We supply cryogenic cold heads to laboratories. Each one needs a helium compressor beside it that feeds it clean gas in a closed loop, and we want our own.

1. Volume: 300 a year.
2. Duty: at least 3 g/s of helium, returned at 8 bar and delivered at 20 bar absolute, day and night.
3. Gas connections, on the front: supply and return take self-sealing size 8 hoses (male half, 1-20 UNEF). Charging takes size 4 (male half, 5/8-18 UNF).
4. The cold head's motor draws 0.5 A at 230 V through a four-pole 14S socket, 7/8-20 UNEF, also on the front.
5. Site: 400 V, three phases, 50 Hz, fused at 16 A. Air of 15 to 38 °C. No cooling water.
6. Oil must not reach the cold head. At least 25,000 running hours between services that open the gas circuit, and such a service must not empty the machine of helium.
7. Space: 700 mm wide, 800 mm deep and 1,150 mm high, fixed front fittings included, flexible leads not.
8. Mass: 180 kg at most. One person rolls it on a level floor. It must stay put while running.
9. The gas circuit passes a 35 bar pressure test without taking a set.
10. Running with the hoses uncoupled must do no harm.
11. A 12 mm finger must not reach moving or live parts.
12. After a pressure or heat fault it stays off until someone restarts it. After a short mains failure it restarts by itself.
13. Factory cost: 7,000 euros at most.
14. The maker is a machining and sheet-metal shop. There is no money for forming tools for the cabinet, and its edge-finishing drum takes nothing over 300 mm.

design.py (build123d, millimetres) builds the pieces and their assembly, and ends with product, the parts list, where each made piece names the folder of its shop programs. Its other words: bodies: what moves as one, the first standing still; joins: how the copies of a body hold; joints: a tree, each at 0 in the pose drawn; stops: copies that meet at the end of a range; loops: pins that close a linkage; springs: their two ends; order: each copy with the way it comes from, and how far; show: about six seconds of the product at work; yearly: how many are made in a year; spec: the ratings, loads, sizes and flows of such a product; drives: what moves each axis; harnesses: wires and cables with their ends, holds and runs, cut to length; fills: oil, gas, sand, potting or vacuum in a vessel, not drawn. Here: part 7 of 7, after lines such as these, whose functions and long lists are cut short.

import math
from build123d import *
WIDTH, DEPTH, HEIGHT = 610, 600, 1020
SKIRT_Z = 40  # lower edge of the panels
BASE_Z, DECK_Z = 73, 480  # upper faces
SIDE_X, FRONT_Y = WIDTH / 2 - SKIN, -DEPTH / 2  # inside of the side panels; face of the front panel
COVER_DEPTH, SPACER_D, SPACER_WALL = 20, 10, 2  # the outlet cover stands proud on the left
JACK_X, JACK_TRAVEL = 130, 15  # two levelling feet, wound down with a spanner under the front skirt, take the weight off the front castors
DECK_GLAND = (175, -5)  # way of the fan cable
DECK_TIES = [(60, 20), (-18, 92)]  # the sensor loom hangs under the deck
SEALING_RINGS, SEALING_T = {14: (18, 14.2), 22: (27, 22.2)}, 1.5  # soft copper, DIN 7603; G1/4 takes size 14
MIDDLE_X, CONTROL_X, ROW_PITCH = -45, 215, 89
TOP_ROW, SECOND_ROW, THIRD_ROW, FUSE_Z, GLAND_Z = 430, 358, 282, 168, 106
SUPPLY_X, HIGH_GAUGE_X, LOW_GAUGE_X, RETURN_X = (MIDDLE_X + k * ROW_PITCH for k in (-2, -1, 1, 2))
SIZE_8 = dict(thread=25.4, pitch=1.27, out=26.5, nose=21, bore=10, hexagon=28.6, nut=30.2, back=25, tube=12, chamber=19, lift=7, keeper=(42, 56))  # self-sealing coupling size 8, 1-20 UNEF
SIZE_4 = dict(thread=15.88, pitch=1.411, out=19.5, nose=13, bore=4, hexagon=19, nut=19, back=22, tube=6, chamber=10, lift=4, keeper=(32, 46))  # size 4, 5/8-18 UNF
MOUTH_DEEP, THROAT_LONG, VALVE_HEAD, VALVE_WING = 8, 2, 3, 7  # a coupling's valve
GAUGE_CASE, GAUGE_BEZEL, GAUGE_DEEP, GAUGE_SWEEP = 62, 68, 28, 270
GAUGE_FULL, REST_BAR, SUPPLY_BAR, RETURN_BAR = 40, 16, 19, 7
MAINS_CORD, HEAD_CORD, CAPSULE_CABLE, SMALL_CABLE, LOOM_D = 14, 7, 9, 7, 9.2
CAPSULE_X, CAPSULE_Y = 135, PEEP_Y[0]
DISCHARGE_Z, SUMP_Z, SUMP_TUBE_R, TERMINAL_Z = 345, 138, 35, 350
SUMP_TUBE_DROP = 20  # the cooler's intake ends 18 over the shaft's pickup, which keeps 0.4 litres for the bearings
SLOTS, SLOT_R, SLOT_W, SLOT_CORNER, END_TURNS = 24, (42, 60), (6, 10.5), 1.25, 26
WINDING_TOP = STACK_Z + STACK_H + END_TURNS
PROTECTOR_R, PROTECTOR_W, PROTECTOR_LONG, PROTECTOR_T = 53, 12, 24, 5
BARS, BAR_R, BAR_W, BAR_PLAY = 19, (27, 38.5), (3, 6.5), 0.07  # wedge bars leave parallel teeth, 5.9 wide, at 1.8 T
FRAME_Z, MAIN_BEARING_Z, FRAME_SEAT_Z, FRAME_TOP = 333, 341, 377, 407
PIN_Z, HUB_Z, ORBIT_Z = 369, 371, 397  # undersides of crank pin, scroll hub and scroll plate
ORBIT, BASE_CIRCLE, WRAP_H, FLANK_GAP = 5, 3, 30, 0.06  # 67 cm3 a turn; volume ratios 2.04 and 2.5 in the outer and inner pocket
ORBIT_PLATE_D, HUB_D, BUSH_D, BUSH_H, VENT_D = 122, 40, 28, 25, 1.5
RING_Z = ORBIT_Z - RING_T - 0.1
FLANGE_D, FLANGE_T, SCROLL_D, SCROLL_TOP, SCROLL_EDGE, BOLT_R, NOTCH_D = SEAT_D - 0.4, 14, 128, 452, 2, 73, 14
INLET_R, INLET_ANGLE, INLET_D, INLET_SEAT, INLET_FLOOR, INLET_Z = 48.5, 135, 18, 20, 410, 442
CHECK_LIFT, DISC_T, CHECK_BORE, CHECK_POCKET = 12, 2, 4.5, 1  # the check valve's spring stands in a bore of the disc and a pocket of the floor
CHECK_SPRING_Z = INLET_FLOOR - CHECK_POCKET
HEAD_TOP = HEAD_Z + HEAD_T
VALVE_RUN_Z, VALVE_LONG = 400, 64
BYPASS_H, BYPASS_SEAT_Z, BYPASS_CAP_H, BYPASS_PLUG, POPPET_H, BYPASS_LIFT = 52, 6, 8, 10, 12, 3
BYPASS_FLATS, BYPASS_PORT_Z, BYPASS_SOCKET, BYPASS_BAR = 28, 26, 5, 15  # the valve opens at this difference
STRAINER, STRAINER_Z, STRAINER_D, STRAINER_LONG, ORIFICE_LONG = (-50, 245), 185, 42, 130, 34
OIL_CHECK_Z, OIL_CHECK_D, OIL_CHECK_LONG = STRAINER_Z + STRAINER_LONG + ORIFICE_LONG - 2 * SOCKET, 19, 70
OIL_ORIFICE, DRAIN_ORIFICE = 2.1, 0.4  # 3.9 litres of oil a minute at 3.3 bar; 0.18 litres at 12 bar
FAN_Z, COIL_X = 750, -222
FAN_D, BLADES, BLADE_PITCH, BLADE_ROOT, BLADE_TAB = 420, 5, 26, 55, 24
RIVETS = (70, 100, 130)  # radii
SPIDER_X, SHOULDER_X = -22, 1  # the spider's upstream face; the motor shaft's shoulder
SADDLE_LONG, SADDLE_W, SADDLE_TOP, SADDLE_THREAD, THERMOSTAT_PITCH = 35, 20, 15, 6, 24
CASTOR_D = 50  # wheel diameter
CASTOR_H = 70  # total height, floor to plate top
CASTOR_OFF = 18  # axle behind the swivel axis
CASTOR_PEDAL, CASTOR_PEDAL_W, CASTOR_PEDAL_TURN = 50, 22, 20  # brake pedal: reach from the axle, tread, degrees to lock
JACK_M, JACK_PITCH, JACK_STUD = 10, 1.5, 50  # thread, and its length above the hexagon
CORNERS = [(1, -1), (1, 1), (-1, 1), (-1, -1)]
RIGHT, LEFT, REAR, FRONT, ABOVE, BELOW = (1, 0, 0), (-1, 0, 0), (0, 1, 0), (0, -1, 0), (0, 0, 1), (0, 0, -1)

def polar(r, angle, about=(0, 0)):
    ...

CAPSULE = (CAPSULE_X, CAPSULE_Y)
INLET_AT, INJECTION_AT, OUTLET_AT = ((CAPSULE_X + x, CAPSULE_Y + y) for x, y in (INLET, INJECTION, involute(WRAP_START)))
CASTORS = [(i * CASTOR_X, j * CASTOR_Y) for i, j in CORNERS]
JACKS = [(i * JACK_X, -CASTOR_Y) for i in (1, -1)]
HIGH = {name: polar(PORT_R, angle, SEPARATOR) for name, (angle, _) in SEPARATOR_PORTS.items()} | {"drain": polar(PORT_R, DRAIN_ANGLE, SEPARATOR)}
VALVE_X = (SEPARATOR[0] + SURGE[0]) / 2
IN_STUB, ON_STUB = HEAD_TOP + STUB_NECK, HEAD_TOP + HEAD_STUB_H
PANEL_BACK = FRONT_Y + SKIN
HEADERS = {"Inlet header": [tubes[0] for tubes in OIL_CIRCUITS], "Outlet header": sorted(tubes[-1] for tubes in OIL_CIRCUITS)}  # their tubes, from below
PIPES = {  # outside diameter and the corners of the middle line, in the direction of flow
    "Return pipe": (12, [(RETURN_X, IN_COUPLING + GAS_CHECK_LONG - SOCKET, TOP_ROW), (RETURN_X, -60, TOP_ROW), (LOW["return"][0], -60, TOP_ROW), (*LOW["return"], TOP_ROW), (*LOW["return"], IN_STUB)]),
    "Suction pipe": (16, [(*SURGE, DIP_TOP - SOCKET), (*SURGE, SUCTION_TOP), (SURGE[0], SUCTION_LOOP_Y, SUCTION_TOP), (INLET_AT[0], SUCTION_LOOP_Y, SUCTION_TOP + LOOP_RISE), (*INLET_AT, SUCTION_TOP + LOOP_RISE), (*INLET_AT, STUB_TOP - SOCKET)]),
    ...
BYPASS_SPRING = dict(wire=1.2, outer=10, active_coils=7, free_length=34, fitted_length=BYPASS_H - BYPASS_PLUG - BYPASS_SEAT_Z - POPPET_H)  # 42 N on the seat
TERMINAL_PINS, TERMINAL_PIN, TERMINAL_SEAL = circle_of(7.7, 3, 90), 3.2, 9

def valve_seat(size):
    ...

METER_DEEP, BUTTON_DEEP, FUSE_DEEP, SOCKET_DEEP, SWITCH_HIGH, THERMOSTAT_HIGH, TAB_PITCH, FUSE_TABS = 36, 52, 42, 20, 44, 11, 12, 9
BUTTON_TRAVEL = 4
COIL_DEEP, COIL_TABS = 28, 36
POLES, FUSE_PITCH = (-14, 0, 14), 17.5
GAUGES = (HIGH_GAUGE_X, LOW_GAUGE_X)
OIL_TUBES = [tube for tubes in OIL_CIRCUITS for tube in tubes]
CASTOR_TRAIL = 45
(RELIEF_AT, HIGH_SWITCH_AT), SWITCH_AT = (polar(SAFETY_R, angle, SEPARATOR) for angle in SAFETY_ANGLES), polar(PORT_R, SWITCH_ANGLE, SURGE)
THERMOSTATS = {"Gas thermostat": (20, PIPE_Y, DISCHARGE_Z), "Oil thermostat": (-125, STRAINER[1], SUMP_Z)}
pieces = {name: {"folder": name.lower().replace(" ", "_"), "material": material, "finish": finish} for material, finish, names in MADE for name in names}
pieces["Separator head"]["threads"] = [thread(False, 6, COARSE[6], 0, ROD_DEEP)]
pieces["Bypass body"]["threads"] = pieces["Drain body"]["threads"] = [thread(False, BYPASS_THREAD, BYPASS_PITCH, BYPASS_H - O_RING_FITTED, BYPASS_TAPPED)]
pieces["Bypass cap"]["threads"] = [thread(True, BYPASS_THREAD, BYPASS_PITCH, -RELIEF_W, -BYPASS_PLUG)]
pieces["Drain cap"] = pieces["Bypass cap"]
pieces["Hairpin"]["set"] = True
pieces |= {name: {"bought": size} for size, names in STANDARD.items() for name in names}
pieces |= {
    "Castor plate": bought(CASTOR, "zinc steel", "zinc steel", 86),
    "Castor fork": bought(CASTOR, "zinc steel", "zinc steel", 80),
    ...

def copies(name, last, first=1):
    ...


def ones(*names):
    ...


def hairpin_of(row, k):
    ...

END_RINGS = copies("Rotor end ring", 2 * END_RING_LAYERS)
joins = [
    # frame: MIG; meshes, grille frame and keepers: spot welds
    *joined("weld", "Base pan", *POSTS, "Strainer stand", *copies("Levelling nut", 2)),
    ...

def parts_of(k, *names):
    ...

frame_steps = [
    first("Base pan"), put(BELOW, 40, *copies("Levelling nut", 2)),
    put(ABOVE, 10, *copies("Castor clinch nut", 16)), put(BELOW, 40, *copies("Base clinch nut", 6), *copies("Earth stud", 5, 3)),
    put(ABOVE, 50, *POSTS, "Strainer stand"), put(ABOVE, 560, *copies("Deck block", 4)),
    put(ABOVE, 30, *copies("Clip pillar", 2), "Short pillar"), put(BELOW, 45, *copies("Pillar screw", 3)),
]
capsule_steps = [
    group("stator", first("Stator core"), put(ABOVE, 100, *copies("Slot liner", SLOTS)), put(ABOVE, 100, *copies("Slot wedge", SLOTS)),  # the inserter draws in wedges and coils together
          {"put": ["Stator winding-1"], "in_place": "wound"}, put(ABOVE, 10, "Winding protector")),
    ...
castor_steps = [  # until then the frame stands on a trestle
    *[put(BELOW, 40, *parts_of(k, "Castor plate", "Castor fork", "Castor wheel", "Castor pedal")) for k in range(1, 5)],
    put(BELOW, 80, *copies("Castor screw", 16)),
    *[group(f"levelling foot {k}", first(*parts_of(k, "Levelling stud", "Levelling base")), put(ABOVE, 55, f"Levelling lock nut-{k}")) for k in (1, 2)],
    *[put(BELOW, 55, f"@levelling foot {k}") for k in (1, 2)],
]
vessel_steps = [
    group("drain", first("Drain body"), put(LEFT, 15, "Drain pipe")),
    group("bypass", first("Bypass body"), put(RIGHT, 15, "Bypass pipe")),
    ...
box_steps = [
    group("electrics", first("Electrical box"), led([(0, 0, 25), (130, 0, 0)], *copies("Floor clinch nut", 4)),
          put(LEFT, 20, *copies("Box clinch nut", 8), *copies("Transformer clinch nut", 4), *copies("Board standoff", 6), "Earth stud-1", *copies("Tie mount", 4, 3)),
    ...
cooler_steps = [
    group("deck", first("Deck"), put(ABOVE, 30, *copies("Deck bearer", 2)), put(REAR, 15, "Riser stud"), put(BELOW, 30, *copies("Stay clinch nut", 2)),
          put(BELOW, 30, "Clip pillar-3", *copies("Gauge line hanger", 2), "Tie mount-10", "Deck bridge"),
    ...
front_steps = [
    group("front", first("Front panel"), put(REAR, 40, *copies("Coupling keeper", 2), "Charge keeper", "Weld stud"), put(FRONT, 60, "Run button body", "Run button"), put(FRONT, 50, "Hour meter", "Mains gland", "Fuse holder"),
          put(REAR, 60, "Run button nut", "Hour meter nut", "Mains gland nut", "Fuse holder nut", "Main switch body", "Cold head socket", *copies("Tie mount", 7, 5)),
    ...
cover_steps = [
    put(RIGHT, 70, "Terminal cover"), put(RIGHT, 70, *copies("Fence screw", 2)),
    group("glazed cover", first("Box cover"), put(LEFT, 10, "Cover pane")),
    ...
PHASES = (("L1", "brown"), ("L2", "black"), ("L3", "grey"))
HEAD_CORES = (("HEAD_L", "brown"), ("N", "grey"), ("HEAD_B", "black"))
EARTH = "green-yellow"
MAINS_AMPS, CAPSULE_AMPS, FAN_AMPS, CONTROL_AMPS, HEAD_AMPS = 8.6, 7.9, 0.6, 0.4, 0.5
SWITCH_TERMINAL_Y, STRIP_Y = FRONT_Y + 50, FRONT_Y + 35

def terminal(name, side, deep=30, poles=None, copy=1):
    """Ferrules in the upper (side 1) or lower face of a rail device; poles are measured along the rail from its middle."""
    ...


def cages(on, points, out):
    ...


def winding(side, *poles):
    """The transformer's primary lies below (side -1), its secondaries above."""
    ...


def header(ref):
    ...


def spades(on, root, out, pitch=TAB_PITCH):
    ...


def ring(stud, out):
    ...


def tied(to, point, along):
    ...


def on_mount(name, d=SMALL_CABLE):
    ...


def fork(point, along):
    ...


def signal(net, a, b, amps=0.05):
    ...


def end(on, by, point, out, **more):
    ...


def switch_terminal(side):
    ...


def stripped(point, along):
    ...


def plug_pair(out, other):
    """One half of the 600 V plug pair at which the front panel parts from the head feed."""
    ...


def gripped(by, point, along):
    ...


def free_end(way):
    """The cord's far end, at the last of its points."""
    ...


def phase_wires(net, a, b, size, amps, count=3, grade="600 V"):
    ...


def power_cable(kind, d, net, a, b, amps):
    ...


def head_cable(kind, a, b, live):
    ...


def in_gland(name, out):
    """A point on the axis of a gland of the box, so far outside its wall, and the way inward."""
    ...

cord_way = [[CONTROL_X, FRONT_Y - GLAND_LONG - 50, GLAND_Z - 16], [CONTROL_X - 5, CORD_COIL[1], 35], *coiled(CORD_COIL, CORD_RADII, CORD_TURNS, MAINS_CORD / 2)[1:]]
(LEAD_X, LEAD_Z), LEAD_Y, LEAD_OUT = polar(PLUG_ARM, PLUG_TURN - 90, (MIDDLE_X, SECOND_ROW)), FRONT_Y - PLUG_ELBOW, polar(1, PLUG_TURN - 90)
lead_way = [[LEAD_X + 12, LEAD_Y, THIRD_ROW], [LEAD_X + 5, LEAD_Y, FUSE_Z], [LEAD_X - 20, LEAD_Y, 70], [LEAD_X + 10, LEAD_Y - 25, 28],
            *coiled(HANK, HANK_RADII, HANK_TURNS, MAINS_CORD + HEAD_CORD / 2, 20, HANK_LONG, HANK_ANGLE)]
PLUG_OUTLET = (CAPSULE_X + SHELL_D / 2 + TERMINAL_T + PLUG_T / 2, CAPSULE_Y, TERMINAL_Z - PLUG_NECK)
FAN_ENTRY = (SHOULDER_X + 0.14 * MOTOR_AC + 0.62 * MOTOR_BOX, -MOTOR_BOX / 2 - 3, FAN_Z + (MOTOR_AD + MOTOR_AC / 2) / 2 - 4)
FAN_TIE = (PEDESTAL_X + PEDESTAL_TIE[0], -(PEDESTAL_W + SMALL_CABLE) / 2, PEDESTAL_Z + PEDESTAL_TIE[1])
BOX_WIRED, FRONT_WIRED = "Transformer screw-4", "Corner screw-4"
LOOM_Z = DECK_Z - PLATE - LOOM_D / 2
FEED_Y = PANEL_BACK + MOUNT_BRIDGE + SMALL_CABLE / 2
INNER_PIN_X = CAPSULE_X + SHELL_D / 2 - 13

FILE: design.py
harnesses = [
    {"name": "Stator leads", "after": "@stator",
     "ends": {"winding": end("Stator winding", "lead", (*polar(SLOT_R[1], 60, CAPSULE), WINDING_TOP), ABOVE),
              "terminal": end("Capsule terminal", "weld", (INNER_PIN_X, CAPSULE_Y, TERMINAL_Z), BELOW,
                              pins={str(k): [INNER_PIN_X, CAPSULE_Y + y, TERMINAL_Z + z - 1.6] for k, (y, z) in enumerate(TERMINAL_PINS, 1)})},
     "runs": [["winding", 85, "terminal"]],
     "wires": [[f"{phase} run", f"winding.{k}", f"terminal.{k}", f"1.5 mm2 {colour} PTFE", CAPSULE_AMPS] for k, (phase, colour) in enumerate(PHASES, 1)]},
    {"name": "Star point", "after": "@stator",
     "ends": {"winding": end("Stator winding", "lead", (*polar(PROTECTOR_R, -85, CAPSULE), WINDING_TOP), ABOVE),
              "protector": end("Winding protector", "weld", (CAPSULE_X + PROTECTOR_R, CAPSULE_Y - PROTECTOR_LONG / 2, WINDING_TOP + PROTECTOR_T / 2), FRONT, row=list(RIGHT), pitch=2.8)},
     "runs": [["winding", 88, "protector"]],
     "wires": [[f"{phase} star", f"winding.{k + 3}", f"protector.{k}", f"1.5 mm2 {colour} PTFE", CAPSULE_AMPS] for k, (phase, colour) in enumerate(PHASES, 1)]},
    {"name": "Power links", "after": BOX_WIRED,
     "ends": {"breaker": terminal("Motor breaker", 1, 50), "contactor": terminal("Contactor", 1, 62)},
     "runs": [["breaker", 66, "contactor"]],
     "wires": phase_wires(" protected", "breaker", "contactor", 2.5, MAINS_AMPS)},
    {"name": "Monitor links", "after": BOX_WIRED,
     "ends": {"contactor": terminal("Contactor", 1), "monitor": terminal("Phase monitor", 1)},
     "runs": [["contactor", 50, "monitor"]],
     "wires": phase_wires(" protected", "contactor", "monitor", 1.5, 0.1)},
    {"name": "Fan links", "after": BOX_WIRED,
     "ends": {"contactor": terminal("Contactor", -1, 52), "breaker": terminal("Fan breaker", -1, 42)},
     "runs": [["contactor", 90, "breaker"]],
     "wires": phase_wires(" run", "contactor", "breaker", 1.5, FAN_AMPS)},
    {"name": "Control links", "after": BOX_WIRED,
     "ends": {"breaker": terminal("Motor breaker", -1, 54, POLES[1:]), "fuses": terminal("Control fuse block", 1, 42)},
     "runs": [["breaker", 120, "fuses"]],
     "wires": phase_wires(" on", "breaker", "fuses", 1.5, CONTROL_AMPS, 2)},
    {"name": "Primary links", "after": BOX_WIRED,
     "ends": {"fuses": terminal("Control fuse block", -1, 42), "primary": winding(-1, -24, -12)},
     "runs": [{"via": ["fuses", 102, [203, -178, 95], [227, -118, 95], "primary"], "dressed": True}],
     "wires": phase_wires(" control", "fuses", "primary", 0.75, CONTROL_AMPS, 2)},
    {"name": "Low voltage feed", "after": BOX_WIRED,
     "ends": {"secondary": winding(1, 12, 24), "board": header("J1")},
     "runs": [["secondary", 65, "board"]],
     "wires": [[f"AC{k}", f"secondary.{k}", f"board.{k}", "0.75 mm2 red 600 V", 1.4] for k in (1, 2)]},
    {"name": "Head supply", "after": BOX_WIRED,
     "ends": {"secondary": winding(1, -24, -12), "board": header("J5"), "earth": terminal("Earth terminal", 1, copy=4)},
     "runs": [["secondary", 105, "board"], ["secondary", 105, "earth"]],
     "wires": [["L", "secondary.2", "board.1", "0.75 mm2 brown 600 V", HEAD_AMPS], ["N", "secondary.1", "board.2", "0.75 mm2 blue 600 V", HEAD_AMPS],
               ["N>PE", "secondary.1", "earth.1", f"0.75 mm2 {EARTH}"]]},
    {"name": "Starter loom", "after": BOX_WIRED,
     "ends": {"board": header("J3"), "coil": terminal("Contactor", -1, 26, (7, 17)), "monitor": terminal("Phase monitor", -1, 26, (-5.5, 5.5))},
     "runs": [["board", 75, "coil"], ["board", 55, "monitor"]],
     "wires": [signal("RUN", "board.1", "coil.1", 0.25), signal("GND", "board.2", "coil.2", 0.25), signal("START", "board.3", "monitor.1"), signal("PHASE_OK", "board.4", "monitor.2")]},
    {"name": "Earth strap", "after": "Box screw-4",
     "ends": {"box": ring("Earth stud-2", BELOW), "pan": ring("Earth stud-3", RIGHT)},
     "runs": [["box", 75, "pan"]],
     "wires": [["PE", "box.1", "pan.1", f"4 mm2 {EARTH}"]]},
    {"name": "Capsule strap", "after": "Box screw-4",
     "ends": {"foot": ring("Weld stud-2", (1, -1, 0)), "pan": ring("Earth stud-5", REAR)},
     "runs": [["foot", 85, [86, -2, 113], "pan"]],
     "wires": [["PE", "foot.1", "pan.1", f"4 mm2 {EARTH} flex"]]},
    {"name": "Capsule cable", "after": "Capsule plug-1",
     "ends": {"plug": end("Capsule terminal", "mould", PLUG_OUTLET, BELOW, drawn="Capsule plug-1"), "strip": stripped(*in_gland("capsule", -25)),
              "contactor": terminal("Contactor", -1, 66), "earth": terminal("Earth terminal", -1)},
     "holds": {"gland": gripped("Capsule cable gland-1", *in_gland("capsule", 8))},
     "runs": [["plug", 149, "gland", 33, "strip"], ["strip", 128, "contactor"], ["strip", 140, [235, -70, 300], "earth"]],
     "cables": [power_cable("4x1.5 silicone cable", CAPSULE_CABLE, " run", "plug", "strip", CAPSULE_AMPS)],
     "wires": phase_wires(" run", "strip", "contactor", 1.5, CAPSULE_AMPS, grade="silicone 600 V") + [["PE", "strip.4", "earth.1", f"1.5 mm2 {EARTH} silicone"]]},
    {"name": "Sensor loom", "after": "Capsule plug-1",
     "ends": {"board": header("J4") | {"fitted_in_place": True},
              "pressure": spades("Pressure switch", (*SWITCH_AT, HEAD_TOP + SEALING_T + SWITCH_HIGH), ABOVE),
              "cut-out": spades("High pressure switch", (*HIGH_SWITCH_AT, HEAD_TOP + SEALING_T + SWITCH_HIGH), ABOVE),
              **{name: spades(name, (x, y, z + SADDLE_TOP + THERMOSTAT_HIGH), ABOVE) for name, (x, y, z) in THERMOSTATS.items()},
              "valve": spades("Unloading valve", (VALVE_X, HIGH["unloader"][1] - COIL_DEEP / 2, VALVE_RUN_Z + COIL_TABS), FRONT)},
     "holds": {"gland": gripped("Sensor gland-1", *in_gland("sensors", 8)), "low": on_mount("back low", LOOM_D), "high": on_mount("back high", LOOM_D),
               **{f"deck {k}": tied("Deck-1", (*place, LOOM_Z), REAR) for k, place in enumerate(DECK_TIES, 1)},
               "front fork": fork((-10, 125, LOOM_Z - 3), REAR), "rear fork": fork((-10, 222, 440), (0, 1, -1)), "branch": on_mount("under deck"),
               "check": tied("Oil check valve-1", (STRAINER[0] - OIL_CHECK_D / 2 - 2.5, STRAINER[1], OIL_CHECK_Z + OIL_CHECK_LONG / 2), BELOW),
               "strainer": tied("Oil strainer-1", (STRAINER[0] - STRAINER_D / 2 - 2.5, STRAINER[1], STRAINER_Z + 90), BELOW)},
     "runs": [{"via": via, "cover": "sleeve"} for via in (
         ["board", 80, "gland", 116, "low", 85, "high", 144, "deck 1", 120, "deck 2", 36, "front fork", 110, "rear fork", 110, [-50, 231, 402], "check", 91, "strainer", 110, "Oil thermostat"],
         ["front fork", 65, "pressure"], ["front fork", 120, "branch", 145, "cut-out"], ["branch", 60, "valve"], ["rear fork", 95, "Gas thermostat"])],
     "wires": [signal("PHASE_OK", "board.1", "pressure.1"), signal("CHARGED", "pressure.2", "cut-out.1"), signal("PRESSURE_OK", "board.2", "cut-out.2"),
               signal("PRESSURE_OK", "board.3", "Gas thermostat.1"), signal("GAS_OK", "board.4", "Gas thermostat.2"),
               signal("GAS_OK", "board.5", "Oil thermostat.1"), signal("OIL_OK", "board.6", "Oil thermostat.2"),
               signal("RUN", "board.7", "valve.1", 0.35), signal("GND", "board.8", "valve.2", 0.35)]},
    {"name": "Fan cable", "after": "Guard screw-4",
     "ends": {"motor": end("Fan motor housing", "lead", FAN_ENTRY, FRONT), "strip": stripped(*in_gland("fan", -16)),
              "breaker": terminal("Fan breaker", 1, 42), "earth": terminal("Earth terminal", 1, copy=2)},
     "holds": {"tie": tied("Motor pedestal-1", FAN_TIE, BELOW), "web": on_mount("pedestal"), "deck": gripped("Deck gland-1", (*DECK_GLAND, DECK_Z + 8), BELOW),
               "wall": on_mount("rear wall"), "gland": gripped("Box gland-1", *in_gland("fan", 8))},
     "runs": [["motor", 198, [78, -88, 797], [98, -85, 720], "tie", 110, [138, -84, 624], "web", 122, "deck", 80, "wall", 148, [222, 28, 368], "gland", 24, "strip"],
              ["strip", 133, [240, -80, 410], "breaker"], ["strip", 145, [230, -55, 405], "earth"]],
     "cables": [power_cable("4x0.75 cable", SMALL_CABLE, " fan", "motor", "strip", FAN_AMPS)],
     "wires": phase_wires(" fan", "strip", "breaker", 0.75, FAN_AMPS) + [["PE", "strip.4", "earth.1", f"0.75 mm2 {EARTH}"]]},
    {"name": "Mains cord", "after": FRONT_WIRED,
     "ends": {"site": free_end(cord_way), "strip": stripped((CONTROL_X, STRIP_Y, GLAND_Z), REAR), "switch": switch_terminal(-1), "earth": ring("Earth stud-1", ABOVE)},
     "holds": {"gland": gripped("Mains gland-1", (CONTROL_X, FRONT_Y - 10, GLAND_Z), FRONT), "tie": on_mount("under switch", 9)},
     "runs": [["strip", 45, "gland", 2400, *cord_way[:-1], "site"], {"via": ["strip", 115, "tie", 85, "switch"], "cover": "ties"}, ["tie", 135, [195, -282, 210], [178, -278, 180], "earth"]],
     "cables": [power_cable("4x2.5 grey rubber cable", MAINS_CORD, "", "site", "strip", MAINS_AMPS)],
     "wires": phase_wires("", "strip", "switch", 2.5, MAINS_AMPS) + [["PE", "strip.4", "earth.1", f"2.5 mm2 {EARTH}"]]},
    {"name": "Panel strap", "after": FRONT_WIRED,
     "ends": {"panel": ring("Weld stud-1", BELOW), "pan": ring("Earth stud-4", FRONT)},
     "runs": [["panel", 90, "pan"]],
     "wires": [["PE", "panel.1", "pan.1", f"4 mm2 {EARTH}"]]},
    {"name": "Switch links", "after": FRONT_WIRED,
     "ends": {"switch": switch_terminal(1), "breaker": terminal("Motor breaker", -1, 45)},
     "runs": [["switch", 88, "breaker"]],
     "wires": phase_wires(" on", "switch", "breaker", 2.5, MAINS_AMPS)},
    {"name": "Front loom", "after": FRONT_WIRED,
     "ends": {"board": header("J2"), "meter": spades("Hour meter", (CONTROL_X, FRONT_Y + METER_DEEP, SECOND_ROW), REAR),
              "button": cages("Run button body-1", [(CONTROL_X + 5 * i, FRONT_Y + BUTTON_DEEP, TOP_ROW + 5 * j) for i, j in CORNERS], REAR)},
     "holds": {"low": on_mount("over board", 8), "high": on_mount("behind meter", 8)},
     "runs": [{"via": via, "cover": "sleeve"} for via in (["board", 100, "low", 65, "high", 115, "button"], ["high", 66, "meter"])],
     "wires": [signal("+24V", "board.1", "button.1"), signal("START", "board.2", "button.2"), signal("RUN", "board.3", "button.3"), signal("GND", "board.4", "button.4"),
               signal("RUN", "board.5", "meter.1"), signal("GND", "board.6", "meter.2")]},

    {"name": "Socket tail", "after": "Socket nut-1",  # soldered and sleeved while the panel lies on the bench
     "ends": {"plug": plug_pair(LEFT, "Head feed"), "fuse": spades("Fuse holder", (MIDDLE_X, FRONT_Y + FUSE_DEEP, FUSE_Z), REAR, FUSE_TABS),
              "socket": end("Cold head socket", "solder", (MIDDLE_X, FRONT_Y + SOCKET_DEEP, SECOND_ROW), REAR,
                            pins={str(k): [MIDDLE_X + 3.5 * i, FRONT_Y + SOCKET_DEEP, SECOND_ROW + 3.5 * j] for k, (i, j) in enumerate(CORNERS, 1)})},
     "holds": {"fork": fork((MIDDLE_X + 15, FEED_Y + 8, 220), ABOVE), "high": on_mount("panel high")},
     "runs": [{"via": via, "cover": "sleeve"} for via in (["plug", 50, "fork", 56, "high", 110, "socket"], ["fork", 90, "fuse"])],
     "wires": [["HEAD_L", "plug.1", "fuse.1", "0.75 mm2 brown 600 V", HEAD_AMPS], ["HEAD_FUSED", "fuse.2", "socket.1", "0.75 mm2 brown 600 V", HEAD_AMPS],
               *[[net, f"plug.{k}", f"socket.{k}", f"0.75 mm2 {colour} 600 V", HEAD_AMPS] for k, (net, colour) in enumerate(HEAD_CORES[1:], 2)],
               ["PE", "plug.4", "socket.4", f"0.75 mm2 {EARTH}"]]},
    {"name": "Head feed", "after": FRONT_WIRED,
     "ends": {"board": header("J6") | {"fitted_in_place": True}, "earth": terminal("Earth terminal", 1, copy=3), "inner": stripped(*in_gland("head", -14)),
              "plug": plug_pair(RIGHT, "Socket tail")},
     "holds": {"gland": gripped("Box gland-2", *in_gland("head", 8)), "low": on_mount("panel low")},
     "runs": [["board", 100, "inner"], ["earth", 135, "inner"], ["inner", 22, "gland", 101, "low", 40, "plug"]],
     "cables": [head_cable("4x0.75 cable", "inner", "plug", "HEAD_L")],
     "wires": [*[[net, f"board.{k}", f"inner.{k}", f"0.75 mm2 {colour} 600 V", HEAD_AMPS] for k, (net, colour) in enumerate(HEAD_CORES, 1)],
               ["PE", "earth.1", "inner.4", f"0.75 mm2 {EARTH}"]]},
    {"name": "Cold head lead", "after": "Cold head plug-1",
     "ends": {"plug": end("Cold head socket", "mould", (LEAD_X, LEAD_Y, LEAD_Z), (LEAD_OUT[0], 0, LEAD_OUT[1]), drawn="Cold head plug-1"), "head": free_end(lead_way)},
     "runs": [["plug", 2740, *lead_way[:-1], "head"]],
     "cables": [head_cable("4x0.75 grey cable", "plug", "head", "HEAD_FUSED")]},
]


# ======================================================================== Motion
def hinge(name, on, moves, point, axis, **more):
    return {"name": name, "type": "hinge", "on": on, "moves": moves, "at": list(point), "axis": list(axis), **more}


def slide(name, on, moves, point, axis, travel, **more):
    return {"name": name, "type": "slide", "on": on, "moves": moves, "at": list(point), "axis": list(axis), "range": list(travel), **more}


def reading(bar):
    """The pointer's turn from the resting charge."""
    return (bar - REST_BAR) * GAUGE_SWEEP / GAUGE_FULL


POPPET_TOP = ON_STUB + BYPASS_SEAT_Z + POPPET_H
CAPSULE_RPM, FAN_RPM = 2900, 1350
AXLES, AXLE_WAY = [(*polar(-CASTOR_OFF, CASTOR_TRAIL, place), CASTOR_D / 2) for place in CASTORS], (*polar(1, CASTOR_TRAIL - 90), 0)
PORTS = {  # coupling, poppet, size, and the place on the front panel
    "supply": ("Gas coupling-1", "Coupling poppet-1", SIZE_8, SUPPLY_X, TOP_ROW),
    "return": ("Gas coupling-2", "Coupling poppet-2", SIZE_8, RETURN_X, TOP_ROW),
    "charge": ("Charge coupling-1", "Charge poppet-1", SIZE_4, MIDDLE_X, THIRD_ROW),
}
IN_MOUTH = PANEL_BACK - SIZE_8["out"] + MOUTH_DEEP / 2
OIL_LITRES = {"Capsule shell-1": 1.3, **{hairpin_of(*tube): 0.058 for tube in OIL_TUBES[::2]},  # 3.3 in all; a hairpin counts with its return bend
              "Inlet header-1": 0.08, "Outlet header-1": 0.07, "Hot oil pipe-1": 0.07, "Cool oil pipe-1": 0.06, "Oil strainer-1": 0.1}

product = {
    "name": "Air-cooled helium compressor for a cryocooler",
    "yearly": 300,
    "pieces": pieces,
    "bodies": {
        "frame": ["Base pan-1"],
        "crank": [*ones("Crankshaft", "Rotor core", "Oil pickup", "Upper counterweight", "Lower counterweight", "Main bearing inner ring", "Lower bearing inner ring", "Shaft circlip"),
                  "Shaft seal ring-1",  # under pressure it stands in the frame's bore, and the groove's flank slides on it
                  *copies("Rotor bar", BARS), *END_RINGS],
        "oldham ring": ones("Oldham ring"),
        "orbiting scroll": ones("Orbiting scroll", "Drive bush"),
        "check disc": ones("Check disc"),
        "bypass poppet": ones("Bypass poppet", "Bypass tip"),
        **{f"{port} poppet": [poppet] for port, (_, poppet, *_) in PORTS.items()},
        "fan": [*ones("Fan motor shaft", "Fan hub", "Set screw", "Fan spider"), *copies("Fan blade", BLADES), *copies("Rivet", BLADES * len(RIVETS))],
        "knob": ones("Main switch knob"),
        "button": ones("Run button"),
        "supply pointer": ["Gauge pointer-1"],
        "return pointer": ["Gauge pointer-2"],
        **{f"{part} {k}": [f"Castor {part}-{k}"] for k in range(1, 5) for part in ("fork", "wheel", "pedal")},
        **{f"levelling foot {k}": parts_of(k, "Levelling stud", "Levelling base", "Levelling lock nut") for k in (1, 2)},
    },
    "joins": joins,
    "joints": [
        hinge("crank", "frame", "crank", (*CAPSULE, MAIN_BEARING_Z), BELOW),
        slide("orbit x", "frame", "oldham ring", (CAPSULE_X + ORBIT, CAPSULE_Y, RING_Z), RIGHT, (-2 * ORBIT, 0)),
        slide("orbit y", "oldham ring", "orbiting scroll", (CAPSULE_X + ORBIT, CAPSULE_Y, ORBIT_Z), REAR, (-ORBIT, ORBIT)),
        slide("check valve", "frame", "check disc", (*INLET_AT, INLET_Z), BELOW, (0, CHECK_LIFT), holds_by="load"),
        slide("bypass", "frame", "bypass poppet", (*HIGH["bypass"], POPPET_TOP), ABOVE, (0, BYPASS_LIFT), holds_by="load"),
        *[slide(f"{port} port", "frame", f"{port} poppet", (x, PANEL_BACK - valve_seat(size), z), REAR, (0, size["lift"]), holds_by=[body, poppet]) for port, (body, poppet, size, x, z) in PORTS.items()],
        hinge("fan", "frame", "fan", (SHOULDER_X, 0, FAN_Z), LEFT),
        hinge("main switch", "frame", "knob", (CONTROL_X, FRONT_Y, THIRD_ROW), REAR, range=[0, 90], holds_by=ones("Main switch body", "Main switch knob")),
        slide("run button", "frame", "button", (CONTROL_X, FRONT_Y, TOP_ROW), REAR, (0, BUTTON_TRAVEL), holds_by=ones("Run button body", "Run button")),
        *[hinge(f"{side} gauge", "frame", f"{side} pointer", (x, FRONT_Y, TOP_ROW), REAR, range=[reading(0), reading(GAUGE_FULL)], holds_by="load") for side, x in zip(("supply", "return"), GAUGES)],
        *[hinge(f"swivel {k}", "frame", f"fork {k}", (*place, CASTOR_H), ABOVE) for k, place in enumerate(CASTORS, 1)],
        *[hinge(f"wheel {k}", f"fork {k}", f"wheel {k}", place, AXLE_WAY) for k, place in enumerate(AXLES, 1)],
        *[hinge(f"brake {k}", f"fork {k}", f"pedal {k}", place, AXLE_WAY, range=[0, CASTOR_PEDAL_TURN], holds_by=parts_of(k, "Castor fork", "Castor pedal")) for k, place in enumerate(AXLES, 1)],
        *[{"name": f"levelling foot {k}", "type": "screw", "on": "frame", "moves": f"levelling foot {k}", "at": [*place, SKIRT_Z], "axis": list(BELOW),
           "pitch": JACK_PITCH, "range": [0, 360 * JACK_TRAVEL / JACK_PITCH]} for k, place in enumerate(JACKS, 1)],  # after 8 mm the foot lifts the cabinet's front
    ],
    "loops": [{"between": ["orbiting scroll", "crank"], "at": [CAPSULE_X + ORBIT, CAPSULE_Y, HUB_Z + BUSH_H / 2], "axis": [0, 0, 1]}],
    "stops": [
        {"joint": "check valve", "at": 0, "between": ones("Check disc", "Inlet tube")},
        {"joint": "check valve", "at": CHECK_LIFT, "between": ones("Check disc", "Fixed scroll")},
        {"joint": "bypass", "at": 0, "between": ones("Bypass tip", "Bypass body")},
        {"joint": "bypass", "at": BYPASS_LIFT, "between": ones("Bypass poppet", "Bypass cap")},
    ],
    "springs": [
        {"copy": "Check spring-1", "from": ["frame", [*INLET_AT, CHECK_SPRING_Z]], "to": ["check disc", [*INLET_AT, INLET_Z - DISC_T]]},
        {"copy": "Bypass spring-1", "from": ["bypass poppet", [*HIGH["bypass"], POPPET_TOP]], "to": ["frame", [*HIGH["bypass"], POPPET_TOP + BYPASS_SPRING["fitted_length"]]]},
    ],
    "drives": [
        {"joint": "crank", "by": ones("Stator winding", "Rotor core"), "rated": 13.2, "peak": 33, "speed": 6 * CAPSULE_RPM, "brake": False},  # squirrel-cage motor, 4 kW, direct
        {"joint": "fan", "by": ones("Fan motor housing", "Fan motor shaft"), "rated": 1.27, "peak": 2.8, "speed": 6 * FAN_RPM, "brake": False},
    ],
    "harnesses": harnesses,
    "fills": [{"in": vessel, "of": "polyglycol oil", "litres": litres} for vessel, litres in OIL_LITRES.items()],
    "order": frame_steps + capsule_steps + castor_steps + vessel_steps + box_steps + cooler_steps + front_steps + cover_steps,
    "show": [
        {"move": {"main switch": 90}, "seconds": 0.7},
        {"move": {"run button": BUTTON_TRAVEL}, "seconds": 0.4},
        {"move": {"crank": 720, "fan": 335, "check valve": CHECK_LIFT, "supply gauge": reading(SUPPLY_BAR), "return gauge": reading(RETURN_BAR)}, "seconds": 1.6, "steady": True},
        {"move": {"crank": 1080, "fan": 503, "bypass": BYPASS_LIFT, "return gauge": reading(SUPPLY_BAR - BYPASS_BAR)}, "seconds": 0.8, "steady": True},  # no cold head draws gas
        {"move": {"crank": 2160, "fan": 1005}, "seconds": 2.4, "steady": True},
    ],
    "spec": {
        "grams": 160000,
        "size": [WIDTH + COVER_DEPTH, None, HEIGHT],
        "volts": 400, "watts": 4800, "rpm": CAPSULE_RPM, "bar": 20, "range_c": [15, 38], "ip": 20,
        "meets": ["helium", "polyglycol oil"],
        "wetted": ones("Capsule shell", "Fixed scroll", "Orbiting scroll", "Hairpin", "Vessel shell-1", "Vessel shell-2", "Adsorber shell", "Dip tube", *HEADERS, *PIPES),
        "mates": [
            *[[f"Gas coupling-{k}", "self-sealing coupling size 8 male 1-20 UNEF", [x, PANEL_BACK - SIZE_8["out"], TOP_ROW], list(FRONT)] for k, x in ((1, SUPPLY_X), (2, RETURN_X))],
            ["Charge coupling-1", "self-sealing coupling size 4 male 5/8-18 UNF", [MIDDLE_X, PANEL_BACK - SIZE_4["out"], THIRD_ROW], list(FRONT)],
        ],
        "flows": [
            {"of": "helium", "bar": RETURN_BAR, "in": [RETURN_X, IN_MOUTH, TOP_ROW], "out": [*INLET_AT, INLET_Z - 8], "bore": 8,
             "open": {"return port": SIZE_8["lift"], "check valve": CHECK_LIFT}, "shut": {"return port": 0, "check valve": 0}},
            {"of": "helium", "bar": SUPPLY_BAR, "in": [*OUTLET_AT, SCROLL_TOP - 5], "out": [SUPPLY_X, IN_MOUTH, TOP_ROW], "bore": 5,
             "open": {"supply port": SIZE_8["lift"]}, "shut": {"supply port": 0}},
            {"of": "polyglycol oil", "bar": SUPPLY_BAR, "in": [CAPSULE_X, CAPSULE_Y + SUMP_TUBE_R + 4, SUMP_Z - SUMP_TUBE_DROP + 4], "out": [*INJECTION_AT, INLET_Z - 2], "bore": OIL_ORIFICE},
        ],
        "loads": [{"in": vessel, "bar": 29.6} for vessel in ones("Capsule shell", "Vessel shell-1", "Vessel shell-2", "Adsorber shell")] + [{"joint": "crank", "newton_metres": 13.2}],
    },
}
